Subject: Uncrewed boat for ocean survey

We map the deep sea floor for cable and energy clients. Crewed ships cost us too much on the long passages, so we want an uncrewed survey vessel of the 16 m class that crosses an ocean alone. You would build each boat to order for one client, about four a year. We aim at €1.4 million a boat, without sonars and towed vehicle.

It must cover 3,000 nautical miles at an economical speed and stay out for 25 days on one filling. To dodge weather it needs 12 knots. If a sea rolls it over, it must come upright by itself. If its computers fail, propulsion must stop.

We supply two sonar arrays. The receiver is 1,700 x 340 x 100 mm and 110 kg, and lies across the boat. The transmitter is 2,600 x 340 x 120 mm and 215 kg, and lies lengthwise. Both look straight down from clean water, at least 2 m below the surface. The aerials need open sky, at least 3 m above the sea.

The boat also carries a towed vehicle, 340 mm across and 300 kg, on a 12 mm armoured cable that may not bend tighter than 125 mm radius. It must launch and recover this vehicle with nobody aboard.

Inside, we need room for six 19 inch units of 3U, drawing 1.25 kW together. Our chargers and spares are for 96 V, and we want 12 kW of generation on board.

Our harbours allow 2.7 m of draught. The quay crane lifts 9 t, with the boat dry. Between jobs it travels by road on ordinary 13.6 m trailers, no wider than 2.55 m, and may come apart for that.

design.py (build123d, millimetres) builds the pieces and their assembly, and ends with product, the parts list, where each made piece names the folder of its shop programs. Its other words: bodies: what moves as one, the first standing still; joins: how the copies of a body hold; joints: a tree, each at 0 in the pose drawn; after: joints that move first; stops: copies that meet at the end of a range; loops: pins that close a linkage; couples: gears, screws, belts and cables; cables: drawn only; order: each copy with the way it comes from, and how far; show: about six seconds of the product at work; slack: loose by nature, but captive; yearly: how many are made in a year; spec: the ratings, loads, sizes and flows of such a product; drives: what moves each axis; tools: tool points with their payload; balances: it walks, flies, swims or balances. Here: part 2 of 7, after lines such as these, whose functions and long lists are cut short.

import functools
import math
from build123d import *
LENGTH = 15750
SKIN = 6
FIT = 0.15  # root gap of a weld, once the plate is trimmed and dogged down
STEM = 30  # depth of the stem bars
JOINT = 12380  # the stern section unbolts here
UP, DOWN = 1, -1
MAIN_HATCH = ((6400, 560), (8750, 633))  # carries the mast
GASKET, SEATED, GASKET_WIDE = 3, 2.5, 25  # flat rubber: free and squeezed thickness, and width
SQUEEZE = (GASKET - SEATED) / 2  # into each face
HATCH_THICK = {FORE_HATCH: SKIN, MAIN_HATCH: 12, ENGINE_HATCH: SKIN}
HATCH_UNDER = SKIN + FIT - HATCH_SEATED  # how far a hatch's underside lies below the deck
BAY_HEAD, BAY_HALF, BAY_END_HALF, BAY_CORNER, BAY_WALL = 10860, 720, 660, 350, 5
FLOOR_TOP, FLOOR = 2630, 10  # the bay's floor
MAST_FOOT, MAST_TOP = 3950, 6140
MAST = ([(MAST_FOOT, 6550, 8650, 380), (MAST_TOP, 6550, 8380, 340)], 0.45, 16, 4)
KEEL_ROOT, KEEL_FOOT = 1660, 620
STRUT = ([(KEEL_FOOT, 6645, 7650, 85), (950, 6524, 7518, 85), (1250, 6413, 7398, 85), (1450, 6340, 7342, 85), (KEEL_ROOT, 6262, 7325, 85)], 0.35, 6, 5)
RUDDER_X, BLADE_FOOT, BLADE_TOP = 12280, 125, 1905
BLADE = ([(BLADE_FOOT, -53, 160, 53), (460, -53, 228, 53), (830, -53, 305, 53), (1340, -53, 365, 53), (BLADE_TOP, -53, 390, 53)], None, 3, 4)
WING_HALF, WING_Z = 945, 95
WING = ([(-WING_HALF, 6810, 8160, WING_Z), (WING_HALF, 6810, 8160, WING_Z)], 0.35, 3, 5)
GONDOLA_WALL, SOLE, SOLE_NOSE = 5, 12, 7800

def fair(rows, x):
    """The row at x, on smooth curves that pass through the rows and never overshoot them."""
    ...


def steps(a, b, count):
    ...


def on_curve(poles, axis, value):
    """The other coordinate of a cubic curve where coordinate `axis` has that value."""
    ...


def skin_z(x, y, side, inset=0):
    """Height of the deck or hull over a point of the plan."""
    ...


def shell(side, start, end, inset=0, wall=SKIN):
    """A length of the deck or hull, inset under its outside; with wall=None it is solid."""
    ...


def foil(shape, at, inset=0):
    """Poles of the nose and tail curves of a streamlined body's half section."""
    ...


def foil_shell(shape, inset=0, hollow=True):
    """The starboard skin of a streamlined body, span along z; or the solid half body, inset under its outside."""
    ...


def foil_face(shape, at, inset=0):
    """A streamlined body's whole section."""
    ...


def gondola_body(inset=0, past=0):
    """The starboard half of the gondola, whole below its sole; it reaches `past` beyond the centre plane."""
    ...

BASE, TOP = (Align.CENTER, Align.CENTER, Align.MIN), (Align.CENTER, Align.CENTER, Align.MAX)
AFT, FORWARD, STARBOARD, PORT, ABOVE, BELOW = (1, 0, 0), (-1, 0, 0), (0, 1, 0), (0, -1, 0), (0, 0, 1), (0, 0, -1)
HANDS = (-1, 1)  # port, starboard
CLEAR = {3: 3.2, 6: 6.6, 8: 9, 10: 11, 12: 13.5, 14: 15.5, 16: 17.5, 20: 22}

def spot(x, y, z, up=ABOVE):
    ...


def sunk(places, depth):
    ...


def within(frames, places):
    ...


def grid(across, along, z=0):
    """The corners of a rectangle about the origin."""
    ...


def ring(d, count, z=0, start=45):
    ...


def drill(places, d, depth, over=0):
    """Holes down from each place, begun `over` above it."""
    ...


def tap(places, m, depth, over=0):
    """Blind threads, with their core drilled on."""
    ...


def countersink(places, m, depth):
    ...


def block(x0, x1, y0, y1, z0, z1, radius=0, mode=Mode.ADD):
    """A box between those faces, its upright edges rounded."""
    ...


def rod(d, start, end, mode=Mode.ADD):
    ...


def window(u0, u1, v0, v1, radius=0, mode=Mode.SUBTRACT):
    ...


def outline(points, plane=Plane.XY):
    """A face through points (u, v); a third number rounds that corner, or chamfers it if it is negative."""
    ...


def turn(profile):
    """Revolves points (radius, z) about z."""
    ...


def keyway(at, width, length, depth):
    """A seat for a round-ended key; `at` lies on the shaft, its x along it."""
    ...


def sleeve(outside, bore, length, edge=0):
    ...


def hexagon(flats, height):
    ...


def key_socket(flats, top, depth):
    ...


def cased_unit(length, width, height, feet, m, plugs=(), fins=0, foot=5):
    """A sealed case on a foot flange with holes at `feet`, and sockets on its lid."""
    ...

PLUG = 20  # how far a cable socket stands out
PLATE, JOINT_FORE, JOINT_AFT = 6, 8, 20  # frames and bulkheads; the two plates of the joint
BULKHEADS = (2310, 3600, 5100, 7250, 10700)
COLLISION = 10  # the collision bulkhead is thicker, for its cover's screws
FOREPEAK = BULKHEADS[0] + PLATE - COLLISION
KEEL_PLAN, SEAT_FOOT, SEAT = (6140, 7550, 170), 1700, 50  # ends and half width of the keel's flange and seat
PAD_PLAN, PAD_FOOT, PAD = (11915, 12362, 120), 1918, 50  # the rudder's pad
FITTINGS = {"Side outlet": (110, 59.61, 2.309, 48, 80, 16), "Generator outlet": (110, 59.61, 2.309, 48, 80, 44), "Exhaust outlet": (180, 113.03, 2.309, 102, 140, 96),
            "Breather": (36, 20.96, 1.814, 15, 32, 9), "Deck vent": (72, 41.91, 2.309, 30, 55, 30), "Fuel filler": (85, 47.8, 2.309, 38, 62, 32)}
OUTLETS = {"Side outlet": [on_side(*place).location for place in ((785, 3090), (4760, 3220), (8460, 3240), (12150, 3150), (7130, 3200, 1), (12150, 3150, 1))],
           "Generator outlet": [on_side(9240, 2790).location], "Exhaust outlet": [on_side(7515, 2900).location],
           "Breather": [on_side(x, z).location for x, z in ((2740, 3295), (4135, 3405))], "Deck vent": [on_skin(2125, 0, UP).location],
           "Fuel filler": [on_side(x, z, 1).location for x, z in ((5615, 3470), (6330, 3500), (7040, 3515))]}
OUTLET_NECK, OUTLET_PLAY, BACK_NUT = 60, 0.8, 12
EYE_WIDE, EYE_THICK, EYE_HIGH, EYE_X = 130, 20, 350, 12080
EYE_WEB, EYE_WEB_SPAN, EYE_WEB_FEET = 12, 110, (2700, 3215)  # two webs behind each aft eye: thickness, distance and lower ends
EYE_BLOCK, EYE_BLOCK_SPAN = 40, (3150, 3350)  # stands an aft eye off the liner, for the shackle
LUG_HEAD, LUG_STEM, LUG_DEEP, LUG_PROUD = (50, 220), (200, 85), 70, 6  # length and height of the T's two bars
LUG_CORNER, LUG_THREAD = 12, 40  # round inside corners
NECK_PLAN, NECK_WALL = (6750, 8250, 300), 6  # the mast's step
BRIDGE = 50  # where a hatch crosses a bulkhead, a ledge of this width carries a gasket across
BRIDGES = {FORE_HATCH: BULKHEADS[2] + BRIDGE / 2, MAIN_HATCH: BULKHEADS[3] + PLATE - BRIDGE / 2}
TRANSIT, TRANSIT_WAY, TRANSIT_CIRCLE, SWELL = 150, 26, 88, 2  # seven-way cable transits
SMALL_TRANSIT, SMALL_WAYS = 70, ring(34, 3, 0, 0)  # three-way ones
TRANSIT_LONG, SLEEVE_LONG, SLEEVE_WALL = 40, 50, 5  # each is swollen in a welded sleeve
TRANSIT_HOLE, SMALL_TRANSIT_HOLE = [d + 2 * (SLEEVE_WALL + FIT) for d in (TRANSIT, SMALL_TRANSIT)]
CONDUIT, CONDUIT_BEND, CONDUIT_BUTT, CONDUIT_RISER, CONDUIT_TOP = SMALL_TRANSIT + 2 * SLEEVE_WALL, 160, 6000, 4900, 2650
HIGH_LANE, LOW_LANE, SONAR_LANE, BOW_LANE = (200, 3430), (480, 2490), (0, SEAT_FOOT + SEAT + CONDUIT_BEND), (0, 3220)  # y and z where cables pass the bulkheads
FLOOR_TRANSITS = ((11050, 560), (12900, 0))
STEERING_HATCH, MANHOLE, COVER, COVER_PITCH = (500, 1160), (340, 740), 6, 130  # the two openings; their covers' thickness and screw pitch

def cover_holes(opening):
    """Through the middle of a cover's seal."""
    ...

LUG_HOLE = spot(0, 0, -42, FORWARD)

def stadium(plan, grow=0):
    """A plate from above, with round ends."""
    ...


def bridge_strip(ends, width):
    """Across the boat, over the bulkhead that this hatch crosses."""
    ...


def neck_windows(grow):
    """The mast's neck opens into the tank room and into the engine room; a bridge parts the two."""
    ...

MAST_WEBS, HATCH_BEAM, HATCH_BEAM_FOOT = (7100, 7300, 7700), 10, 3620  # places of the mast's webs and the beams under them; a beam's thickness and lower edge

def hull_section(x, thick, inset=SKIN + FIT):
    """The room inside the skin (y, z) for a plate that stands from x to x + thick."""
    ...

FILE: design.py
def flat_seal(opening):
    with BuildPart() as seal:
        with BuildSketch():
            RectangleRounded(*[size + 3 * GASKET_WIDE for size in opening], GASKET_WIDE / 2)
            RectangleRounded(*[size + GASKET_WIDE for size in opening], GASKET_WIDE / 2, mode=Mode.SUBTRACT)
        extrude(amount=GASKET)
        drill(sunk(cover_holes(opening), -GASKET), CLEAR[8], GASKET)
    return seal.part


def make_cover_seal():
    return flat_seal(MANHOLE)


def make_steering_seal():
    return flat_seal(STEERING_HATCH)


def lug_outline():
    (head, high), (long, stem) = LUG_HEAD, LUG_STEM
    side = [(0, high / 2), (head, high / 2), (head, stem / 2, LUG_CORNER), (long, stem / 2)]
    return outline([(p[0], -p[1], *p[2:]) for p in side] + side[::-1])


def make_seam_lug():
    """A T-shaped block let into the stern section's side; a bolt from the main hull draws it home."""
    with BuildPart() as lug:
        extrude(Pos(0, 0, LUG_PROUD) * lug_outline(), -LUG_DEEP)
        tap([LUG_HOLE], 20, LUG_THREAD)
    return lug.part


def make_lifting_eye():
    with BuildPart() as eye:
        with BuildSketch():
            add(outline([(-EYE_WIDE / 2, 80 - EYE_HIGH), (EYE_WIDE / 2, 80 - EYE_HIGH), (EYE_WIDE / 2, 80, 55), (-EYE_WIDE / 2, 80, 55)]))
            with Locations((0, 25)):
                Circle(22, mode=Mode.SUBTRACT)
        extrude(amount=EYE_THICK / 2, both=True)
    return eye.part


def eye_web(way):
    """Backs one edge of an aft lifting eye, between the bay's liner and the side."""
    with BuildPart() as web:
        with BuildSketch(Plane.YZ):
            add(hull_section(EYE_X + (way * EYE_WEB_SPAN - EYE_WEB) / 2, EYE_WEB, SKIN + FIT / 3))
            window(BAY_HALF + BAY_WALL, 1000, EYE_WEB_FEET[way > 0], MAST_FOOT, mode=Mode.INTERSECT)
        extrude(amount=EYE_WEB / 2, both=True)
    return web.part


def make_eye_web():
    return eye_web(-1)


def make_aft_eye_web():
    return eye_web(1)


def make_eye_block():
    with BuildPart() as spacer:
        block(10 - EYE_WIDE / 2, EYE_WIDE / 2 - 10, -EYE_BLOCK / 2, EYE_BLOCK / 2, *EYE_BLOCK_SPAN)
    return spacer.part


def make_outlet(name):
    flange, neck, _, mouth, _, bore = FITTINGS[name]
    lip, step = min(flange / 12, 9), 10 - OUTLET_NECK
    with BuildPart() as outlet:
        turn([(bore / 2, -OUTLET_NECK), (neck / 2, -OUTLET_NECK, -1), (neck / 2, 0), (flange / 2, 0), (flange / 2, lip, 0.6 * lip), (mouth / 2, lip, -0.6 * lip), (mouth / 2, step), (bore / 2, step)])
    return outlet.part


def make_fuel_filler():
    with BuildPart() as filler:
        add(make_outlet("Fuel filler"))
        turn([(0, -15), (24, -15), (24, 8, -1), (0, 8)])  # cap
        key_socket(12, 8, 6)
    return filler.part


def make_back_nut(name):
    with BuildPart() as nut:
        hexagon(FITTINGS[name][4], BACK_NUT)
        Cylinder(FITTINGS[name][1] / 2 + 0.05, 3 * BACK_NUT, mode=Mode.SUBTRACT)
    return nut.part


@functools.cache
def seats(name, inside=False):
    """Where each flange bears on the outside of the deck, or each back nut on its inside."""
    deck, places = shell(UP, STEM, JOINT), []
    for at in OUTLETS[name]:
        rays = [Axis((at * point).position, Plane(at).z_dir) for point in ring(FITTINGS[name][4] if inside else FITTINGS[name][1], 12, 0, 2)]
        depths = [(hit - ray.position).dot(ray.direction) for ray in rays for hit, _ in deck.find_intersection_points(ray) if (hit - ray.position).length < 30]
        places.append(at * Pos(0, 0, min(depths)) * Rot(180, 0, 0) if inside else at * Pos(0, 0, max(depths)))
    return places


def make_anode():
    with BuildPart() as anode:
        with BuildSketch():
            SlotOverall(270, 90)
        extrude(amount=32)
        fillet(anode.edges().group_by(Axis.Z)[-1], 20)
    return anode.part


def make_deck_vent():
    flange, neck = FITTINGS["Deck vent"][:2]
    with BuildPart() as vent:
        turn([(0, -OUTLET_NECK), (neck / 2, -OUTLET_NECK, -1), (neck / 2, 0), (flange / 2, 0), (flange / 2, 24, 16), (0, 24)])
    return vent.part


def make_transit(length=TRANSIT_LONG):
    """A rubber plug, as its own bolts swell it into its sleeve; its inserts close on the cables or blank the ways."""
    with BuildPart() as plug:
        Cylinder(TRANSIT / 2 + SWELL, length)
        drill([Pos(0, 0, length), *ring(TRANSIT_CIRCLE, 6, length, 0)], TRANSIT_WAY, 2 * length)
    return plug.part


def make_small_transit(length=TRANSIT_LONG):
    with BuildPart() as plug:
        Cylinder(SMALL_TRANSIT / 2 + SWELL, length)
        drill(sunk(SMALL_WAYS, -length), 18, 2 * length)
    return plug.part


def make_transit_sleeve(bore=TRANSIT):
    return sleeve(bore + 2 * SLEEVE_WALL, bore, SLEEVE_LONG)


def make_small_sleeve():
    return make_transit_sleeve(SMALL_TRANSIT)


def lane(x, y, z):
    return Plane((x, y, z), x_dir=STARBOARD, z_dir=AFT).location


TRANSITS = [*[lane(x + PLATE / 2, hand * y, z) for x, (y, z) in zip(BULKHEADS[2:], (HIGH_LANE, HIGH_LANE, LOW_LANE)) for hand in HANDS],
            *[lane(JOINT + JOINT_AFT / 2, hand * LOW_LANE[0], LOW_LANE[1]) for hand in HANDS], *[Pos(x, y, FLOOR_TOP - FLOOR / 2) for x, y in FLOOR_TRANSITS]]
BOW_TRANSIT = lane(FOREPEAK + COLLISION / 2, *BOW_LANE)

# ---------------------------------------------------------------- mast
STEP, MAST_FLANGE, MAST_RIB, MAST_CAP = 20, 15, 8, 10
NECK_FOOT, NECK_TOP = 3820, MAST_FOOT - SEATED - STEP
RIM, RIM_WIDE, RIM_TOP = 10, 30, MAST_TOP - SEATED  # the cap is screwed down until it bears on the skins
AERIAL_HIGH = 41  # the aerials' faces lie level with the metal's edge, right under the cap
SHELF_TOP = MAST_TOP - 2 - AERIAL_HIGH
MAST_RIBS = (4700, 5450, SHELF_TOP - MAST_RIB)  # the mast is watertight up to the second, and so helps to right the boat
MAST_WEB, MAST_WEB_HIGH, WEB_TAB = 12, 300, (130, 320)  # the webs' tabs fill slots in the flange, and are welded from below
DUCTS, DUCT, DUCT_WALL, DUCT_SOCKET, MAST_WAY_X = (7470, 7930), 300, 3, 60, 7155  # the engine room's air, in and out, and the aerials' leads
BAFFLE_X, HAND_HOLE, AERIAL_DROP = sum(DUCTS) / 2, 120, 40  # the baffle parts the fresh air from the hot
UPPER_RIB_TOP, FLOAT_NECK, FLOAT_HOOD, FLOAT_HIGH = MAST_RIBS[1] + MAST_RIB, 260, 440, 420
MAST_TRANSITS = [Pos(MAST_WAY_X, 0, z) for z in (MAST_FOOT + MAST_FLANGE / 2, UPPER_RIB_TOP - MAST_RIB / 2)]
NECK_WEB = 12  # closes the neck between the hatch's bridge and the step's
STEP_LINE = NECK_PLAN[2] - 30  # the step's bolts stand close inside the neck
STEP_BOLTS = [spot(x, hand * STEP_LINE, NECK_TOP, BELOW) for x in steps(NECK_PLAN[0] + NECK_PLAN[2], NECK_PLAN[1] - NECK_PLAN[2], 9) for hand in HANDS]
STEP_BOLTS += [spot(end + way * (STEP_LINE * math.cos(math.radians(a)) - NECK_PLAN[2]), STEP_LINE * math.sin(math.radians(a)), NECK_TOP, BELOW)
               for end, way in zip(NECK_PLAN, HANDS) for a in (-45, 0, 45)]
DAMPERS, DAMPER_FLANGE, DAMPER_HOLES = [Location((x, 0, MAST_FOOT), (180, 0, 0)) for x in DUCTS], DUCT + 70, ring(DUCT + 40, 4, 8)
DAMPER_SCREWS, DAMPER_PLUG, DAMPER_BODY = within(DAMPERS, DAMPER_HOLES), spot(0, -195, 130), DUCT + 6
DAMPER_LONG, BLOWER_LONG, ELBOW_BEND, ELBOW_SOCKET = 200, 260, 190, 40
TRUNK_Z = MAST_FOOT - BLOWER_LONG - ELBOW_BEND  # the blower draws through a hose from the engine room's aft end, over the generator and the inverters
AERIALS = [Pos(x, 0, SHELF_TOP) for x in (6780, 8080)]
AERIAL_HOLES = [Pos(0, hand * 90, 5) for hand in HANDS]
SATCOM_AT, SATCOM_HOLES = Pos(7330, 0, SHELF_TOP), grid(560, 300, 5)  # bedded in sealant over the shelf's hand hole
AERIAL_SCREWS = within(AERIALS, AERIAL_HOLES) + within([SATCOM_AT], SATCOM_HOLES)
RIM_LINE = foil(MAST, MAST_TOP, MAST[3] + RIM_WIDE / 2)
RIM_SCREWS = [Pos(x, hand * on_curve(RIM_LINE[x > RIM_LINE[0][-1][0]], 0, x), MAST_TOP + MAST_CAP) for x in steps(6600, 8280, 9) for hand in HANDS]


def air_slots():
    """The engine room breathes in ahead of the baffle and out behind it, through the starboard side; spray drains off the upper rib."""
    with BuildSketch(Plane.XZ) as slots:
        for x in (7200, 7990):
            with Locations(*[(x, z) for z in steps(5570, 6030, 11)]):
                SlotOverall(520, 26)
            with Locations((x, UPPER_RIB_TOP + 13)):
                SlotOverall(160, 24)
    return slots.sketch


def make_starboard_mast_skin():
    with BuildPart() as skin:
        add(foil_shell(MAST))
        extrude(air_slots(), -500, mode=Mode.SUBTRACT)
    return skin.part


def make_port_mast_skin():
    with BuildPart() as skin:
        add(mirror(foil_shell(MAST), Plane.XZ, mode=Mode.PRIVATE))
    return skin.part


def mast_plate(z, thick, duct, way=90, holes=()):
    with BuildPart() as rib:
        with BuildSketch(Plane.XY.offset(z)):
            add(foil_face(MAST, z + thick, MAST[3] + FIT))
            with Locations((MAST_WAY_X, 0)):
                Circle(way / 2, mode=Mode.SUBTRACT)
            if duct:
                with Locations(*[(x, 0) for x in DUCTS]):
                    Circle(duct / 2, mode=Mode.SUBTRACT)
        extrude(amount=thick)
        for places, d in holes:
            drill(places, d, 60)
    return rib.part


def make_mast_flange():
    with BuildPart() as flange:
        add(mast_plate(MAST_FOOT, MAST_FLANGE, DUCT - 10, SMALL_TRANSIT_HOLE, [(STEP_BOLTS, 12), (DAMPER_SCREWS, 8)]))
        for x in MAST_WEBS:
            for hand in HANDS:
                block(x - MAST_WEB / 2 - FIT, x + MAST_WEB / 2 + FIT, hand * (WEB_TAB[0] - FIT), hand * (WEB_TAB[1] + FIT), MAST_FOOT, MAST_FOOT + MAST_FLANGE, mode=Mode.SUBTRACT)
    return flange.part


def mast_half(x, z, inset):
    curves = foil(MAST, z, inset)
    return on_curve(curves[x > curves[0][-1][0]], 0, x)


MAST_WEB_GAP = 0.1  # at the corner of a web's square edge that meets the sloping skin first


def mast_web(x, thick, foot, top, arch_=0):
    """A plate across the mast, from skin to skin."""
    side = [(min(mast_half(x + way * thick / 2, z, MAST[3] + MAST_WEB_GAP) for way in HANDS), z) for z in steps(foot, top, 3)]
    with BuildPart() as web:
        with BuildSketch(Plane.YZ.offset(x)):
            add(outline(side + [(-y, z) for y, z in side[::-1]]))
            if arch_:
                with Locations((0, top)):
                    Ellipse(side[-1][0] - 60, arch_, mode=Mode.SUBTRACT)
        extrude(amount=thick / 2, both=True)
    return web.part


def make_mast_web(number):  # three of them carry the skins' load in to the step's bolts
    foot = MAST_FOOT + MAST_FLANGE
    x = MAST_WEBS[number - 1]
    with BuildPart() as web:
        add(mast_web(x, MAST_WEB, foot, foot + MAST_WEB_HIGH, 120))
        for hand in HANDS:
            block(x - MAST_WEB / 2, x + MAST_WEB / 2, hand * WEB_TAB[0], hand * WEB_TAB[1], MAST_FOOT, foot)
    return web.part


def make_mast_baffle():
    with BuildPart() as baffle:
        add(mast_web(BAFFLE_X, MAST[3], UPPER_RIB_TOP, MAST_RIBS[2]))
        drill([spot(BAFFLE_X + MAST[3], 0, SHELF_TOP - PLUG - AERIAL_DROP, AFT)], 30, 2 * MAST[3])  # the aft aerial's lead
    return baffle.part


def make_lower_mast_rib():
    return mast_plate(MAST_RIBS[0], 4, DUCT + 3)


def make_upper_mast_rib():
    return mast_plate(MAST_RIBS[1], MAST_RIB, DUCT + 3, SMALL_TRANSIT_HOLE)


def make_aerial_shelf():
    return mast_plate(MAST_RIBS[2], MAST_RIB, 0, HAND_HOLE, [(AERIALS, 20), (AERIAL_SCREWS, 6)])


def make_air_duct():
    return sleeve(DUCT, DUCT - 2 * DUCT_WALL, UPPER_RIB_TOP + DUCT_SOCKET - MAST_FOOT - MAST_FLANGE)


def make_float_head():
    """A hood over a neck, whose foot takes the duct in sealant; its float, which shuts the mouth under water or upside down, stays undrawn."""
    neck, hood, skirt = DUCT / 2 + 5, FLOAT_HOOD / 2, FLOAT_NECK - 70
    with BuildPart() as head:
        add(sleeve(2 * neck, DUCT + 2 * FIT, FLOAT_NECK))
        turn([(hood - 4, skirt), (hood, skirt), (hood, FLOAT_HIGH, 30), (0, FLOAT_HIGH), (0, FLOAT_HIGH - 4), (hood - 4, FLOAT_HIGH - 4, 26)])
        with Locations(*ring(neck + hood - 4, 4, skirt + 40)):
            Box(hood - neck, 6, 50)
    return head.part


def make_mast_cap():
    with BuildPart() as cap:
        extrude(Pos(0, 0, MAST_TOP) * foil_face(MAST, MAST_TOP), MAST_CAP)
        countersink(RIM_SCREWS, 6, MAST_CAP + 1)
    return cap.part


def cap_ring(top, thick, gap, hole):
    with BuildPart() as ring_:
        with BuildSketch(Plane.XY.offset(top)):
            add(foil_face(MAST, RIM_TOP, MAST[3] + gap))
            with BuildSketch(mode=Mode.SUBTRACT):
                add(foil_face(MAST, RIM_TOP, MAST[3] + RIM_WIDE))
                window(8300, LENGTH, -500, 500)
        extrude(amount=-thick)
        drill(RIM_SCREWS, hole, 60)
    return ring_.part


def make_cap_rim():
    return cap_ring(RIM_TOP, RIM, FIT, 6)


def make_cap_seal():
    return cap_ring(MAST_TOP + SQUEEZE, GASKET, 3, CLEAR[6])


def hatch_top(x, y):
    return skin_z(x, y, UP, HATCH_UNDER - HATCH_THICK[MAIN_HATCH])


NECK_NOTCH = BRIDGE + 2 * FIT, math.ceil(hatch_top(BRIDGES[MAIN_HATCH] - BRIDGE / 2, NECK_PLAN[2] - NECK_WALL)) - NECK_FOOT  # straddles the hatch's bridge


def make_mast_neck():
    with BuildPart() as neck:
        extrude(stadium(NECK_PLAN) - stadium(NECK_PLAN, -NECK_WALL), NECK_TOP - NECK_FOOT)
        extrude(bridge_strip(MAIN_HATCH, NECK_NOTCH[0]), NECK_NOTCH[1], mode=Mode.SUBTRACT)
    return neck.part


def make_neck_web():
    x, half = BULKHEADS[3] + PLATE - NECK_WEB, NECK_PLAN[2] - NECK_WALL - FIT
    with BuildPart() as web:
        with BuildSketch(Plane.YZ.offset(x)):
            with BuildLine():
                foot = Spline(*[(y, hatch_top(x, y) + FIT / 3) for y in steps(-half, half, 13)])
                Polyline(foot @ 1, (half, NECK_TOP), (-half, NECK_TOP), foot @ 0)
            make_face()
        extrude(amount=NECK_WEB, dir=AFT)
    return web.part


def make_mast_step():
    with BuildPart() as plate:
        with BuildSketch(Plane.XY.offset(NECK_TOP)):
            add(foil_face(MAST, MAST_FOOT, 8))
            add(neck_windows(-65), mode=Mode.SUBTRACT)
        extrude(amount=STEP)
        drill(STEP_BOLTS, CLEAR[12], 60)
    return plate.part


def make_mast_seal():
    with BuildPart() as seal:
        extrude(Pos(0, 0, NECK_TOP + STEP - SQUEEZE) * (stadium(NECK_PLAN, -10) - neck_windows(-50)), GASKET)
        drill(STEP_BOLTS, CLEAR[12], 60)
    return seal.part


def make_damper(blower=False):
    """A butterfly that its spring shuts when the 24 V fails, drawn open; the outlet's has a blower below it."""
    long = BLOWER_LONG if blower else DAMPER_LONG
    with BuildPart() as damper:
        Cylinder(DAMPER_FLANGE / 2, 8, align=BASE)
        Cylinder(DAMPER_BODY / 2, long, align=BASE)
        drill([Pos(0, 0, long)], DUCT - 2 * DUCT_WALL, long)
        rod(16, (0, -DUCT / 2, 100), (0, DUCT / 2, 100))
        block(-3, 3, -DUCT / 2, DUCT / 2, 10, 190)  # leaves
        block(-45, 45, -228, 1 - DUCT / 2, 30, 120, 10)  # actuator
        rod(20, DAMPER_PLUG.position - Vector(0, 0, PLUG), DAMPER_PLUG.position)
        if blower:
            rod(100, (0, 0, 185), (0, 0, long))
            with Locations(*ring(192, 7, 230, 0)):
                Box(98, 60, 3, rotation=(35, 0, 0))
        drill(DAMPER_HOLES, CLEAR[8], 8)
    return damper.part


def make_duct_bend():
    """Pushed onto the blower's mouth, which lies at the origin; it opens aft."""
    bore, wall = DAMPER_BODY / 2, 1.5
    with BuildPart() as bend:
        with BuildSketch():
            Circle(bore + wall)
            Circle(bore, mode=Mode.SUBTRACT)
        revolve(axis=Axis((ELBOW_BEND, 0, 0), PORT), revolution_arc=90)
        add(sleeve(2 * (bore + wall), 2 * bore, ELBOW_SOCKET))
    return bend.part


AIR_REACH, AIR_LONG = 290, 140  # the air mouth stands off its pad, clear of the panel's units


def make_air_mouth():
    """The guarded inlet of the blower's hose, on a stalk for the mounting pad."""
    with BuildPart() as mouth:
        block(-68, 68, -22, 22, 0, 5, 6)
        rod(30, (0, 0, 0), (0, 0, AIR_REACH + 20))
        with Locations((0, 0, AIR_REACH)):
            add(sleeve(DUCT, DUCT - 2 * DUCT_WALL, AIR_LONG))
            with Locations(*[Rot(0, 0, a) for a in (0, 45, 90, 135)]):
                Box(DUCT - DUCT_WALL, 3, 20, align=BASE)
        drill(sunk(PAD_HOLES, -5), CLEAR[8], 5)
    return mouth.part


def make_fan():
    with BuildPart() as fan:
        block(-88, 88, -88, 88, 0, 6, 12)
        Cylinder(85, 70, align=BASE)
        drill([Pos(0, 0, 70)], 160, 70)
        Cylinder(36, 70, align=BASE)
        with PolarLocations(58, 7):
            with Locations(Location((0, 0, 35), (35, 0, 0))):
                Box(48, 50, 3)
        drill(FAN_HOLES, CLEAR[6], 6)
    return fan.part


def make_position_aerial():
    with BuildPart() as aerial:
        with BuildSketch():
            SlotOverall(210, 40, rotation=90)
        extrude(amount=5)
        turn([(0, -PLUG), (9, -PLUG), (9, 0), (70, 0), (70, AERIAL_HIGH, 20), (0, AERIAL_HIGH)])
        drill(AERIAL_HOLES, CLEAR[6], 5)
    return aerial.part


def make_satcom_aerial():
    x = MAST_WAY_X - SATCOM_AT.position.X
    with BuildPart() as aerial:
        add(cased_unit(520, 480, AERIAL_HIGH, SATCOM_HOLES, 6))
        rod(30, (x, 0, 0), (x, 0, -PLUG))
    return aerial.part


# ---------------------------------------------------------------- keel and gondola
KEEL_BOLTS = [spot(x, hand * 125, KEEL_ROOT, BELOW) for x in steps(6310, 7380, 9) for hand in HANDS]
SWEEP = (STRUT[0][0][1] - STRUT[0][-1][1]) / (KEEL_ROOT - KEEL_FOOT)  # aft per millimetre down
SPAR_NOSE, SPAR_CHORD, SPAR_HALF, CHEEK, WEB, WEB_FOOT = 6430, 350, 45, 15, 15, 450  # the spar's box at the root
ROOT_CHORD, ROOT_HIGH = 520, 560  # the cheeks widen to the flange
DOUBLER, DOUBLER_ROOT, DOUBLER_HIGH = 12, (6490, 6815), 480  # a plate on each cheek takes the root's bending
KEEL_WAY_X = SPAR_NOSE + SPAR_CHORD / 2  # the sonar cables' way
WING_AT = Location((0, 0, WING_Z), (90, 0, 0))  # the wing's span lies along its pieces' z
ARRAY_TOP, CHEEK_TAIL, SLAB = 120, 11300, 100
RECEIVER, TRANSMITTER = (7130, 7470, 850, 100), (8250, 10850, 170, ARRAY_TOP)  # ends, half width and height of the sonar arrays
CARRIER, WING_TIP, WING_RIB_Y, ARRAY_SEAT = 20, 5, 320, 14
RECEIVER_SCREWS = [spot(x, hand * 700, ARRAY_SEAT, BELOW) for x in (7180, 7420) for hand in HANDS]
TRANSMITTER_SCREWS = [spot(x, 0, ARRAY_SEAT, BELOW) for x in steps(8600, 10700, 4)]
LINER, STUD_SLEEVE, SLEEVE_BORE, STUD_HOLE, STUD_LONG = 5, 24.5, 20.5, 25, 400  # sheets and sleeves keep the steel and its studs off the aluminium
CORE_HALF, SLAB_Y = SPAR_HALF - LINER, SPAR_HALF + CHEEK + LINER
STUDS = [spot(x, -STUD_LONG / 2, z, PORT) for x, z in ((7350, 380), (7950, 350), (8650, 240), (9500, 200), (10400, 185))]
MOTION_X, MOTION_HOLES, MOTION_PLUG = 11080, [Pos(a * 75, 0, 5) for a in HANDS], (0, 70, 60)  # the motion sensor hangs over a window in the sole
MOTION_AT = Location((MOTION_X, 0, ARRAY_TOP), (180, 0, 0))
MOTION_SCREWS = within([MOTION_AT], MOTION_HOLES)
WING_WAY_X, WING_WAY = 7300, 60  # the receive array's cable way
SPINE, SPINE_NOSE = 30, 8450  # an aluminium bar between the cheeks carries the transmit array and the motion sensor, so that nothing hangs from the steel
# Bolt-on anodes, renewed through the covers and the sole's window: two guard the aluminium, and two the steel slabs with their studs
DISC, DISC_HIGH, DISC_SEAT = 110, 28, 15
CHEEK_ANODE, SPINE_ANODE = spot(6915, -SPAR_HALF - CHEEK, 430, PORT), spot(11230, 0, ARRAY_TOP, BELOW)
SLAB_ANODES = [spot(x, -SLAB_Y - SLAB, 365, PORT) for x in (7540, 7700)]
DISC_ANODES = [CHEEK_ANODE, SPINE_ANODE, *SLAB_ANODES]
KEEL_THREAD, BALLAST_THREAD, STOCK_THREAD = 35, 20, 24  # depths
POST_NOSE, POST_TAIL, POST_HALF, HEEL_TOP = 11950, 12220, 52, 52
POST_HOLES, POST_WALL, POST_BACK, POST_END = (12005, 12095, 12185), 6, 10, 40
POST_LONG, POST_AT = PAD_FOOT - POST_END - HEEL_TOP, Pos(0, 0, (PAD_FOOT - POST_END + HEEL_TOP) / 2)
HEEL_SCREWS = [spot(x, 0, SOLE, BELOW) for x in POST_HOLES]
POST_SCREWS = [spot(x, hand * 80, PAD_FOOT + PAD) for x in steps(12020, 12180, 3) for hand in HANDS]  # a row to each side of the post
BONDED_SEAL = 1.5  # under the heads of the screws that pass the bottom
STOCK_BAR, STOCK, STOCK_LEAD, BUSH = 80, 79.5, 4, 100  # the rudder stock is ground from bar; its lead-in; its bushes

def spar_x(z, aft=0):
    return SPAR_NOSE + aft + SWEEP * (KEEL_ROOT - z)


def keel_plate(z, thick, way):
    with BuildSketch(Plane.XY.offset(z)) as plan:
        add(stadium(KEEL_PLAN))
        with Locations((KEEL_WAY_X, 0)):
            Circle(way / 2, mode=Mode.SUBTRACT)
    extrude(plan.sketch, thick)


def make_keel_seat():
    with BuildPart() as seat:
        keel_plate(SEAT_FOOT, SEAT, CONDUIT + 2 * FIT)
        tap(sunk(KEEL_BOLTS, SEAT_FOOT - KEEL_ROOT), 20, KEEL_THREAD)
    return seat.part


def make_keel_flange():
    with BuildPart() as flange:
        keel_plate(KEEL_ROOT, SEAT_FOOT - KEEL_ROOT, SMALL_TRANSIT)
        countersink(KEEL_BOLTS, 20, SEAT_FOOT - KEEL_ROOT)
    return flange.part


def conduit(x, z, way):
    """Upright from (x, z), round a bend and along the bilge to the butt; way is 1 if it first goes up and then forward."""
    level = SONAR_LANE[1]
    with BuildPart() as tube:
        with BuildLine(Plane.XZ) as path:
            upright = Line((x, z), (x, level - way * CONDUIT_BEND))
            bend = JernArc(upright @ 1, upright % 1, CONDUIT_BEND, 90)
            Line(bend @ 1, (CONDUIT_BUTT, level))
        with BuildSketch(Plane.XY.offset(z)):
            with Locations((x, 0)):
                Circle(CONDUIT / 2)
                Circle(CONDUIT / 2 - SLEEVE_WALL, mode=Mode.SUBTRACT)
        sweep(path=path.line)
    return tube.part


def make_keel_conduit():
    return conduit(KEEL_WAY_X, SEAT_FOOT, 1)


def make_conduit_riser():
    return conduit(CONDUIT_RISER, CONDUIT_TOP, -1)


def wing_section(grow=0):
    """In the side view."""
    return Plane.XZ * Pos(0, WING_Z) * foil_face(WING, 0, -grow)


def make_keel_cheek():  # one side of the spar and of the gondola's backbone
    points = [(SPAR_NOSE, KEEL_ROOT), (spar_x(540), 540), (spar_x(540), 150), (8100, 110), (8180, ARRAY_TOP), (CHEEK_TAIL, ARRAY_TOP), (CHEEK_TAIL, 210),
              (10400, 270), (9200, 310), (8400, 440), (7650, 580), (spar_x(585, SPAR_CHORD), 585, 20),
              (spar_x(KEEL_ROOT - ROOT_HIGH, SPAR_CHORD), KEEL_ROOT - ROOT_HIGH), (SPAR_NOSE + ROOT_CHORD, KEEL_ROOT)]
    with BuildPart() as cheek:
        extrude(outline(points, Plane.XZ), CHEEK / 2, both=True)
        add(Solid.extrude(Pos(0, 50, 0) * wing_section(FIT), (0, -100, 0)), mode=Mode.SUBTRACT)
        drill(STUDS, STUD_HOLE, STUD_LONG)
        drill([CHEEK_ANODE], 10, STUD_LONG)
    return cheek.part


def make_root_doubler():
    (fore, aft), foot, shoulder = DOUBLER_ROOT, KEEL_ROOT - DOUBLER_HIGH, DOUBLER_HIGH / 3
    tip = (fore + aft) / 2 + SWEEP * DOUBLER_HIGH
    with BuildPart() as doubler:
        extrude(outline([(fore, KEEL_ROOT), (fore + SWEEP * shoulder, KEEL_ROOT - shoulder), (tip - 50, foot, 20), (tip + 50, foot, 20), (aft + 20, KEEL_ROOT - shoulder), (aft, KEEL_ROOT)], Plane.XZ), DOUBLER / 2, both=True)
    return doubler.part


def make_keel_spine():
    with BuildPart() as bar:
        block(SPINE_NOSE, CHEEK_TAIL, -SPAR_HALF, SPAR_HALF, ARRAY_TOP, ARRAY_TOP + SPINE)
        for places, m in SPINE_TAPS:
            drill(places, m, SPINE)
    return bar.part


SPINE_TAPS = [(sunk(TRANSMITTER_SCREWS, ARRAY_TOP - ARRAY_SEAT), 12), (sunk(MOTION_SCREWS, 5), 8), ([SPINE_ANODE], 10)]


def make_disc_anode():
    with BuildPart() as anode:
        turn([(CLEAR[10] / 2, 0), (DISC / 2, 0), (DISC / 2, DISC_HIGH, 14), (14, DISC_HIGH), (14, DISC_SEAT), (CLEAR[10] / 2, DISC_SEAT)])
    return anode.part


WEB_LONG = round((KEEL_ROOT - WEB_FOOT) * math.hypot(1, SWEEP))
WEB_RAKE = math.degrees(math.atan(SWEEP))
WEBS = [Location((SPAR_NOSE + aft, 0, KEEL_ROOT), (0, -WEB_RAKE, 0)) for aft in (20, SPAR_CHORD - 20)]


def make_keel_web():
    with BuildPart() as web:
        block(-WEB / 2, WEB / 2, -SPAR_HALF, SPAR_HALF, -WEB_LONG, 20)
        split(bisect_by=Plane.XY.rotated((0, WEB_RAKE, 0)), keep=Keep.BOTTOM)
    return web.part


CORE_FOOT = ARRAY_TOP + SPINE + LINER
CORE_OUTLINE = [(SPINE_NOSE, CORE_FOOT), (CHEEK_TAIL - 10, CORE_FOOT), (CHEEK_TAIL - 10, 210), (10400, 270), (9200, 310), (SPINE_NOSE, 430)]
SLAB_OUTLINE = [(7120, 200), (8000, 200), (8200, 125), (10800, 125), (10800, 222), (10400, 245), (9200, 284), (8400, 410), (7650, 550), (7120, 555)]


def ballast_plate(points, thick, hole):
    with BuildPart() as plate:
        extrude(outline(points, Plane.XZ), thick / 2, both=True)
        drill([at for at in STUDS if at.position.X > points[0][0]], hole, STUD_LONG)
    return plate.part


def make_core_ballast():
    return ballast_plate(CORE_OUTLINE, 2 * CORE_HALF, STUD_HOLE)


def make_starboard_ballast():
    return ballast_plate(SLAB_OUTLINE, SLAB, CLEAR[20])


SLAB_TAPS = within([Pos(0, SLAB_Y + SLAB / 2, 0)], SLAB_ANODES)


def make_port_ballast():  # carries the anodes; the studs bond the starboard slab to it
    with BuildPart() as slab:
        add(make_starboard_ballast())
        tap(SLAB_TAPS, 10, BALLAST_THREAD)
    return slab.part


def make_core_liner():
    return ballast_plate(CORE_OUTLINE, LINER, STUD_HOLE)


def make_side_liner():
    return ballast_plate(SLAB_OUTLINE, LINER, STUD_HOLE)


def make_stud_sleeve():
    return sleeve(STUD_SLEEVE, SLEEVE_BORE, 2 * SLAB_Y - 1)


# Flush covers in the port side of the keel: their corners in the side view (x, z, radius), and their screws
SIDE_COVERS = {"Gondola cover": ([(7400, 250, 40), (8350, 250, 40), (8350, 410, 40), (7400, 520, 40)],
                                 [(x, z) for x, top in zip(steps(7450, 8300, 5), steps(495, 397, 5)) for z in (269, top)]),
               "Nose cover": ([(6830, 330, 30), (7060, 330, 30), (6990, 530, 30), (6770, 530, 30)], [(6865, 349), (7015, 349), (6960, 511), (6815, 511)]),
               "Strut cover": ([(7080, 660, 30), (7330, 660, 30), (7330, 900, 30), (7080, 900, 30)], [(x, z) for x in (7120, 7290) for z in (679, 881)])}
COVER_GAP, COVER_LEDGE, COVER_LAP = 2, 10, (20, 34)  # a ledge's thickness, and how far it reaches under the skin and under the cover
LEDGE_UNDER = GONDOLA_WALL + FIT / 3
GONDOLA_VENTS, VENT_Y, VENT = (8540, 9100, 9960, 10330, 11000), 70, 24  # let the air out as the gondola floods


def cover_plan(name, grow=0):
    with BuildSketch(Plane.XZ) as plan:
        add(outline([(x, z) for x, z, _ in SIDE_COVERS[name][0]]))
        if grow:
            offset(amount=grow, kind=Kind.INTERSECTION)
        fillet(plan.vertices(), max(SIDE_COVERS[name][0][0][2] + grow, 10))
    return plan.sketch


@functools.cache
def under_cover(name, inset=0):
    """The port half of the body that a cover lies in, solid."""
    return (foil_shell(STRUT, inset, False) if name == "Strut cover" else gondola_body(inset, 4 if inset else 2)).mirror(Plane.XZ)


@functools.cache
def cover_screws(name):
    hits = [min(under_cover(name).find_intersection_points(Axis((x, 0, z), PORT)), key=lambda hit: hit[0].Y) for x, z in SIDE_COVERS[name][1]]
    return [Plane(point, z_dir=normal if normal.Y < 0 else -normal).location for point, normal in hits]


def skin_patch(name, plan, inset, thick):
    with BuildPart() as patch:
        extrude(plan, 400)
        add(under_cover(name, inset), mode=Mode.INTERSECT)
        add(under_cover(name, inset + thick), mode=Mode.SUBTRACT)
    return patch.part


def make_side_cover(name):
    with BuildPart() as cover:
        add(skin_patch(name, cover_plan(name), 0, GONDOLA_WALL))
        countersink(cover_screws(name), 6, GONDOLA_WALL + 2)
    return cover.part


def make_cover_ledge(name):
    with BuildPart() as ledge:
        add(skin_patch(name, cover_plan(name, COVER_LAP[0]) - cover_plan(name, -COVER_LAP[1]), LEDGE_UNDER, COVER_LEDGE))
        drill(cover_screws(name), 6, GONDOLA_WALL + COVER_LEDGE + 3)
    return ledge.part


def make_starboard_strut_skin():
    with BuildPart() as skin:
        add(foil_shell(STRUT))
    return skin.part


def make_port_strut_skin():
    with BuildPart() as skin:
        add(mirror(foil_shell(STRUT), Plane.XZ, mode=Mode.PRIVATE))
        extrude(cover_plan("Strut cover", COVER_GAP), 400, mode=Mode.SUBTRACT)
    return skin.part


STRUT_RIB_Z = KEEL_FOOT + 5


def make_strut_rib():  # one half of the plate that ties the fairing's foot to the spar, so that both take the twist
    low, high = STRUT_RIB_Z - PLATE / 2, STRUT_RIB_Z + PLATE / 2
    section = (fair(STRUT[0], low)[1], *fair(STRUT[0], high)[2:])
    with BuildPart() as rib:
        with BuildSketch():
            add(foil_face(([(low, *section), (high, *section)], *STRUT[1:]), low, STRUT[3] + FIT))
            window(0, LENGTH, -500, FIT / 2)
            window(spar_x(high), spar_x(low, SPAR_CHORD), -500, SPAR_HALF + CHEEK)
        extrude(amount=PLATE / 2, both=True)
    return rib.part


def post_section(grow=0, tail=POST_TAIL):
    shape = ([(0, POST_NOSE - grow, POST_NOSE + 900, POST_HALF + grow), (1, POST_NOSE - grow, POST_NOSE + 900, POST_HALF + grow)], 0.2, 3, 0)
    fore = foil(shape, 0)[0]
    with BuildSketch() as section:
        with BuildLine():
            for hand in HANDS:
                Bezier(*[(x, hand * y) for x, y in fore])
            Polyline(fore[-1], (tail, POST_HALF + grow), (tail, -POST_HALF - grow), (fore[-1][0], -fore[-1][1]))
        make_face()
    return section.sketch


def gondola_windows():
    """From above: where the spar, the rudder post and the stock pass."""
    with BuildSketch() as windows:
        window(spar_x(KEEL_FOOT) - 5, spar_x(590, SPAR_CHORD) + 15, -SPAR_HALF - CHEEK - FIT, SPAR_HALF + CHEEK + FIT, mode=Mode.ADD)
        add(post_section(1, POST_TAIL + 1))
        with Locations((RUDDER_X, 0)):
            Circle(STOCK / 2 + 12)
    return windows.sketch


def gondola_vents(hand):
    """Their places on the gondola's back."""
    backs = [max(point.Z for point, _ in gondola_body(0, 2).find_intersection_points(Axis((x, VENT_Y, 0), ABOVE))) for x in GONDOLA_VENTS]
    return [Pos(x, hand * VENT_Y, z) for x, z in zip(GONDOLA_VENTS, backs)]


@functools.cache
def make_starboard_gondola_skin():
    with BuildPart() as skin:
        add(gondola_body(0, 2))
        block(6000, 13000, 0, 500, SOLE, 1000, mode=Mode.INTERSECT)
        add(gondola_body(GONDOLA_WALL, 4), mode=Mode.SUBTRACT)
        block(6000, SOLE_NOSE, -50, 500, 0, WING_Z + 10, mode=Mode.SUBTRACT)
        add(Solid.extrude(Pos(0, -50, 0) * wing_section(FIT), (0, 500, 0)), mode=Mode.SUBTRACT)
        extrude(Pos(0, 0, 60) * gondola_windows(), 700, mode=Mode.SUBTRACT)
        drill(gondola_vents(1), VENT, 40, 20)
    return skin.part


def make_port_gondola_skin():
    with BuildPart() as skin:
        add(make_starboard_gondola_skin().mirror(Plane.XZ))
        for name in ("Gondola cover", "Nose cover"):
            extrude(cover_plan(name, COVER_GAP), 400, mode=Mode.SUBTRACT)
    return skin.part


def make_gondola_sole():
    half = Pos(0, 0, -SOLE) * (gondola_body(0, 2) & Face.make_rect(30000, 1000, Plane((0, 500, SOLE)))).face()
    with BuildPart() as sole:
        with BuildSketch():
            add([half, half.mirror(Plane.XZ)])
            window(6000, SOLE_NOSE, -500, 500)
            window(TRANSMITTER[0] - 2, TRANSMITTER[1] + 2, -TRANSMITTER[2] - 2, TRANSMITTER[2] + 2, 12)
            window(MOTION_X - 100, CHEEK_TAIL - 8, -80, 80, 20)  # the gondola floods and drains here
            with Locations(*[(x, 0) for x in POST_HOLES]):
                Circle(11, mode=Mode.SUBTRACT)
        extrude(amount=SOLE)
    return sole.part


def make_gondola_rib():  # ties the sole and the tail to the backbone
    with BuildPart() as rib:
        extrude(outline([(-190, SOLE), (190, SOLE), (190, 120), (150, 190), (60, 222), (-60, 222), (-150, 190), (-190, 120)], Plane.YZ.offset(CHEEK_TAIL)), 10)
    return rib.part


def make_heel_plate():
    with BuildPart() as heel:
        with BuildSketch(Plane.XY.offset(SOLE)):
            add(stadium((POST_NOSE - 60, RUDDER_X + 70, 70)))
            with Locations((RUDDER_X, 0)):
                Circle(BUSH / 2, mode=Mode.SUBTRACT)
        extrude(amount=HEEL_TOP - SOLE)
        drill(HEEL_SCREWS, CLEAR[12], HEEL_TOP)
    return heel.part


def receiver_window():
    """In the wing's own frame, seen along its thickness."""
    with BuildSketch(Plane.XZ) as opening:
        window(RECEIVER[0] - 2, RECEIVER[1] + 2, -RECEIVER[2] - 2, RECEIVER[2] + 2, 12, Mode.ADD)
    return opening.sketch


# Flush covers in the wing's top, rolled to the arc that its skin follows there
WING_COVER_X, WING_COVER_Y, WING_COVER_WIDE, WING_COVER_CORNER = (7320, 7835), 650, 260, 20
WING_LEDGE, WING_LEDGE_LAP, WING_LEDGE_UNDER, WING_SCREW_EDGE = (40, 300, 10), 12, 0.1, 14  # flat bars under a cover's fore and aft edges
WING_ARC = Edge.make_three_point_arc(*[(x, 0, WING_Z + (foil_face(WING, 0, WING[3]) & Edge.make_line((x, 0), (x, 2 * WING_Z))).bounding_box().max.Y) for x in steps(*WING_COVER_X, 3)])
WING_COVER_ANGLE = math.degrees(WING_ARC.length / WING_ARC.radius)
WING_COVERS = [Pos(0, hand * WING_COVER_Y, 0) * Plane(WING_ARC @ 0, x_dir=WING_ARC % 0, z_dir=WING_ARC @ 0 - WING_ARC.arc_center).location for hand in HANDS]
WING_COVER_EDGES = [Pos(0, 0, 0), Pos(0, 0, -WING_ARC.radius) * Rot(0, WING_COVER_ANGLE, 0) * Pos(0, 0, WING_ARC.radius) * Rot(0, 0, 180)]
WING_LEDGE_TAPS = [Pos(WING_SCREW_EDGE, y, -WING_LEDGE_UNDER) for y in steps(-100, 100, 3)]
WING_COVER_HOLES = within(WING_COVER_EDGES, sunk(WING_LEDGE_TAPS, -WING[3] - WING_LEDGE_UNDER))
WING_COVER_SCREWS = within(WING_COVERS, WING_COVER_HOLES)


def wing_windows():
    """The covers' openings in the wing's own frame, seen along its thickness."""
    half = WING_COVER_WIDE / 2 + COVER_GAP
    with BuildSketch(Plane.XZ) as openings:
        for hand in HANDS:
            window(WING_COVER_X[0] - COVER_GAP, WING_COVER_X[1] + COVER_GAP, hand * WING_COVER_Y - half, hand * WING_COVER_Y + half, WING_COVER_CORNER + COVER_GAP, Mode.ADD)
    return openings.sketch


def make_upper_wing_skin():
    with BuildPart() as skin:
        add(foil_shell(WING))
        drill([spot(WING_WAY_X, 150, 0, STARBOARD)], WING_WAY, 150)
        extrude(wing_windows(), -150, mode=Mode.SUBTRACT)
    return skin.part


def make_wing_cover():
    with BuildPart() as cover:
        with BuildSketch(Plane.YZ):
            Rectangle(WING_COVER_WIDE, WING[3], align=(Align.CENTER, Align.MIN))
        revolve(axis=Axis((0, 0, -WING_ARC.radius), STARBOARD), revolution_arc=WING_COVER_ANGLE)
        fillet(cover.edges().sort_by(SortBy.LENGTH)[:4], WING_COVER_CORNER)
        countersink(WING_COVER_HOLES, 6, WING[3] + 2)
    return cover.part


def make_wing_ledge():
    wide, long, thick = WING_LEDGE
    with BuildPart() as ledge:
        block(-WING_LEDGE_LAP, wide - WING_LEDGE_LAP, -long / 2, long / 2, -WING_LEDGE_UNDER - thick, -WING_LEDGE_UNDER)
        drill(WING_LEDGE_TAPS, 6, thick)
    return ledge.part


def make_lower_wing_skin():
    with BuildPart() as skin:
        add(foil_shell(WING))
        extrude(receiver_window(), -150, mode=Mode.SUBTRACT)
    return skin.part


def make_grommet():
    r, half = WING_WAY / 2, WING[3] / 2
    with BuildPart() as grommet:
        turn([(20, -half - 3, 2), (r + 3, -half - 3, 2), (r + 3, -half), (r, -half), (r, half), (r + 3, half), (r + 3, half + 3, 2), (20, half + 3, 2)])
    return grommet.part


def make_wing_tip():
    with BuildPart() as tip:
        extrude(foil_face(WING, 0), WING_TIP / 2, both=True)
    return tip.part


def make_wing_rib():
    with BuildPart() as rib:
        with BuildSketch():
            add(foil_face(WING, 0, WING[3] + FIT))
            window(RECEIVER[0] - 10, RECEIVER[1] + 10, -2 * WING_Z, RECEIVER[3] + CARRIER - WING_Z)
        extrude(amount=4, both=True)
    return rib.part


def make_array_carrier():
    with BuildPart() as carrier:
        block(RECEIVER[0] - 9.9, RECEIVER[1] + 9.9, -WING_HALF, WING_HALF, RECEIVER[3], RECEIVER[3] + CARRIER)
        drill([Pos(WING_WAY_X, 0, 200)], WING_WAY + 20, 200)
        drill(RECEIVER_SCREWS, 12, 200)
    return carrier.part


def sonar_array(size, screws, plug_x):
    x0, x1, half, high = size
    with BuildPart() as array:
        block(x0, x1, -half, half, 0, high, 10)
        rod(36, (plug_x, 0, high), (plug_x, 0, high + PLUG))
        drill(screws, CLEAR[12], high)
        drill(screws, 21, 0, ARRAY_SEAT)
    return array.part


def make_receive_array():
    return sonar_array(RECEIVER, RECEIVER_SCREWS, WING_WAY_X)


def make_transmit_array():
    return sonar_array(TRANSMITTER, TRANSMITTER_SCREWS, TRANSMITTER[0] + 80)


def make_motion_sensor():
    with BuildPart() as sensor:
        with BuildSketch():
            SlotOverall(180, 70)
        extrude(amount=5)
        turn([(0, 0), (55, 0), (55, 105, 10), (0, 105)])
        rod(20, (0, 0, MOTION_PLUG[2]), MOTION_PLUG)
        drill(MOTION_HOLES, CLEAR[8], 5)
    return sensor.part


# ---------------------------------------------------------------- rudder
RUDDER_AT = Pos(RUDDER_X, 0, 0)
STOCK_FOOT, STOCK_TOP, TUBE_TOP, RUDDER_TUBE = 20, 2435, 2265, 130
BUSH_LONG, BUSH_FLANGE, RUDDER_SEAL = 70, 10, (90, 110, 12)  # the seals' size, DIN 3760
SLEEVE_SPAN, SLEEVE_CONE = (TUBE_TOP - 108, TUBE_TOP + BUSH_FLANGE), 8
BLADE_RIBS, BLADE_RIB = (BLADE_FOOT, 1000, BLADE_TOP - 10), 10
BLADE_DRAIN, BLADE_DRAIN_X = 12, 80  # the blade floods, vents and drains through a hole in each rib, behind the stock
TILLER, TILLER_HUB, TILLER_Z, ARM = 200, 140, 2365, 30  # radius, hub, height and thickness of the tiller
RUDDER_KEY, RUDDER_KEY_DEEP, RUDDER_KEY_HUB = (22, 14, 140), 9, 5.4  # DIN 6885
RUDDER_KEY_AT = Plane((STOCK / 2, 0, STOCK_TOP - 15 - RUDDER_KEY[2] / 2), x_dir=ABOVE, z_dir=AFT).location
PIN, PIN_GRIP, TONGUE = 25, 60, 28  # shoulder screws at the rams and pivots; radius of a lug round one
EYE_BORE, EYE_BUSH = 28, (16, 35, 1.5)  # two flanged polymer bushes line each lug's eye: their length, flange and its thickness
RUDDER_RAM_LONG = 686  # from pin to pin at midships
RUDDER_RAM = Plane((RUDDER_X - TILLER, -RUDDER_RAM_LONG, TILLER_Z), x_dir=STARBOARD, z_dir=FORWARD).location
PAD_HOLES, PAD_THICK = [Pos(a * 50, 0, 0) for a in HANDS], 15  # tapped pads, welded where a unit hangs
RUDDER_LIFT, SENSOR_GAP = PAD_FOOT - BUSH_FLANGE - BLADE_TOP, 2  # a sea lifts the blade against the lower bush's flange; the gap that is then left over the magnet
SENSOR_Z, SENSOR_ANGLE, SENSOR_WIDE = STOCK_TOP + 25 + RUDDER_LIFT + SENSOR_GAP, (100, 12), 136  # the bracket comes off, so that the tiller and the seals do
SENSOR_AT = Pos(RUDDER_X, 0, SENSOR_Z + SENSOR_ANGLE[1])


def on_wall(x, y, z, facing):
    """On a pad that is welded to a bulkhead; local y is up."""
    return Plane((x + facing * PAD_THICK, y, z), x_dir=(0, facing, 0), z_dir=(facing, 0, 0)).location


SENSOR_PAD = on_wall(JOINT - JOINT_FORE, 0, SENSOR_Z + 65, -1)
SENSOR_SCREWS = sunk(within([SENSOR_PAD], PAD_HOLES), -SENSOR_ANGLE[1])
SENSOR_BRACKET = Location((SENSOR_PAD.position.X, 0, SENSOR_Z), (0, 0, 180))


def make_rudder_pad():
    with BuildPart() as pad:
        with BuildSketch(Plane.XY.offset(PAD_FOOT)):
            add(stadium(PAD_PLAN))
            with Locations((RUDDER_X, 0)):
                Circle(RUDDER_TUBE / 2 + FIT, mode=Mode.SUBTRACT)
        extrude(amount=PAD)
        drill(POST_SCREWS, CLEAR[16], PAD)
    return pad.part


def post_body(inset=0, tail=POST_TAIL + 100):
    """The starboard half of the rudder post, solid."""
    with BuildPart() as body:
        extrude(post_section(-inset, tail), POST_LONG / 2, both=True)
        split(bisect_by=Plane.XZ, keep=Keep.BOTTOM)
    return body.part


def make_post_skin():
    with BuildPart() as skin:
        add(post_body(0, POST_TAIL))
        add(post_body(POST_WALL), mode=Mode.SUBTRACT)
    return skin.part


def make_post_back():
    half = POST_HALF - POST_WALL - FIT
    with BuildPart() as back:
        block(POST_TAIL - POST_BACK, POST_TAIL, -half, half, -POST_LONG / 2, POST_LONG / 2)
    return back.part


POST_TAPS_AT = [Pos(x, 0, POST_END) for x in POST_HOLES]


def make_post_foot():
    with BuildPart() as foot:
        extrude(post_section(-POST_WALL - FIT, POST_TAIL - POST_BACK), POST_END, dir=ABOVE)
        drill(POST_TAPS_AT, 12, POST_END)
    return foot.part


def make_post_head():  # a palm as wide as the pad, which takes the post's side bending
    with BuildPart() as palm:
        with BuildSketch(Plane.XY.offset(PAD_FOOT)):
            add(stadium(PAD_PLAN))
            window(POST_TAIL, LENGTH, -500, 500)
        extrude(amount=-POST_END)
        drill(POST_SCREWS, 16, PAD + POST_END)
    return palm.part


def make_bonded_seal():
    return sleeve(24, 16.7, BONDED_SEAL)


def make_rudder_tube(allowance=0):
    seat, waist = TUBE_TOP - BUSH_LONG - 2 * RUDDER_SEAL[2], RUDDER_SEAL[0] / 2 + 2.5
    foot, head = BUSH / 2 - allowance, RUDDER_SEAL[1] / 2 - allowance
    with BuildPart() as tube:
        turn([(foot, PAD_FOOT, -1 - allowance), (RUDDER_TUBE / 2, PAD_FOOT, -1), (RUDDER_TUBE / 2, TUBE_TOP, -1), (head, TUBE_TOP, -1 - allowance), (head, seat),
              (waist, seat), (waist, PAD_FOOT + BUSH_LONG + 1), (foot, PAD_FOOT + BUSH_LONG + 1)])
    return tube.part


def make_tube_brace():  # ties the rudder tube's head to the joint's bulkhead
    fore, aft = RUDDER_X - 40, JOINT - JOINT_FORE
    with BuildPart() as brace:
        with BuildSketch(Plane.XY.offset(TUBE_TOP - 25)):
            add(outline([(fore, -90), (aft, -130), (aft, 130), (fore, 90)]))
            with Locations((RUDDER_X, 0)):
                Circle(RUDDER_TUBE / 2 + FIT, mode=Mode.SUBTRACT)
        extrude(amount=-15)
    return brace.part


def flanged_bush(bore, outside, length, flange, thick):
    """Pressed in by 0.08 and captive by its flange; 0.3 of play leaves room for that and for swelling."""
    with BuildPart() as bush:
        turn([(bore / 2 + 0.15, -length, -0.5), (outside / 2 + 0.04, -length, -1), (outside / 2 + 0.04, 0), (flange / 2, 0), (flange / 2, thick, -0.5), (bore / 2 + 0.15, thick, -1)])
    return bush.part


def make_rudder_bush():
    return flanged_bush(STOCK, BUSH, BUSH_LONG, 116, BUSH_FLANGE)


def make_head_bush():
    return flanged_bush(*RUDDER_SEAL[:2], BUSH_LONG, 126, BUSH_FLANGE)


def make_seal_sleeve(allowance=0):
    """The seals' ground track. It is bonded on from above once the stock is in, so that the stock's end and keyway never touch their lips."""
    (foot, top), bore, track = SLEEVE_SPAN, STOCK / 2 + 0.05, RUDDER_SEAL[0] / 2
    with BuildPart() as sleeve_:
        turn([(bore, foot, -0.5), (track - 2, foot), (track + allowance, foot + SLEEVE_CONE * (1 + allowance / 2)), (track + allowance, top, -1 - allowance), (bore, top, -0.5)])
    return sleeve_.part


def make_heel_bush():  # a cup that carries the rudder's weight
    with BuildPart() as bush:
        turn([(0, SOLE), (BUSH / 2 + 0.04, SOLE, -1), (BUSH / 2 + 0.04, HEEL_TOP, -0.5), (STOCK / 2 + 0.15, HEEL_TOP, -2), (STOCK / 2 + 0.15, STOCK_FOOT), (0, STOCK_FOOT)])
    return bush.part


def make_lip_seal(shaft, outside, width):
    with BuildPart() as seal:
        turn([(shaft / 2 + 2, 0), (outside / 2, 0), (outside / 2, width), (outside / 2 - 2, width), (outside / 2 - 2, 2), (shaft / 2 + 4, 2),
              (shaft / 2 + 4, width - 1), (shaft / 2, width - 1), (shaft / 2, width - 3)])
    return seal.part


def make_rudder_stock():
    with BuildPart() as stock:
        turn([(0, STOCK_FOOT), (STOCK / 2, STOCK_FOOT, -STOCK_LEAD), (STOCK / 2, STOCK_TOP, -STOCK_LEAD), (0, STOCK_TOP)])
        keyway(RUDDER_KEY_AT, RUDDER_KEY[0], RUDDER_KEY[2], RUDDER_KEY_DEEP)
        tap([Pos(0, 0, STOCK_TOP)], 12, STOCK_THREAD)
    return stock.part


def make_starboard_blade_skin():
    with BuildPart() as skin:
        add(foil_shell(BLADE))
    return skin.part


def make_port_blade_skin():
    return mirror(make_starboard_blade_skin(), Plane.XZ)


def blade_rib(z):
    with BuildPart() as rib:
        with BuildSketch(Plane.XY.offset(z)):
            add(foil_face(BLADE, z, BLADE[3] + FIT))
            Circle(STOCK / 2 + FIT, mode=Mode.SUBTRACT)
            with Locations((BLADE_DRAIN_X, 0)):
                Circle(BLADE_DRAIN / 2, mode=Mode.SUBTRACT)
        extrude(amount=BLADE_RIB)
    return rib.part


def make_foot_rib():
    return blade_rib(BLADE_RIBS[0])


def make_middle_rib():
    return blade_rib(BLADE_RIBS[1])


def make_head_rib():  # only bears on the stock, which keeps its temper where it is bent most
    return blade_rib(BLADE_RIBS[2])


def make_tiller_hub():
    foot = TUBE_TOP + BUSH_FLANGE + 0.5
    with BuildPart() as hub:
        turn([(STOCK / 2 + 0.06, foot, -1), (TILLER_HUB / 2, foot, -1), (TILLER_HUB / 2, STOCK_TOP, -1), (STOCK / 2 + 0.06, STOCK_TOP, -1)])
        block(0, STOCK / 2 + RUDDER_KEY_HUB, -RUDDER_KEY[0] / 2, RUDDER_KEY[0] / 2, foot, STOCK_TOP, mode=Mode.SUBTRACT)
        drill([TILLER_SCREW], 12, TILLER_HUB / 2, 1)
    return hub.part


TILLER_SCREW = spot(0, TILLER_HUB / 2, TILLER_Z, STARBOARD)


def make_set_screw(m, length):
    with BuildPart() as screw:
        turn([(0, 0), (m / 2, 0), (m / 2, -length, -0.6), (0, -length)])
        key_socket(m / 2, 0, 0.4 * m)
    return screw.part
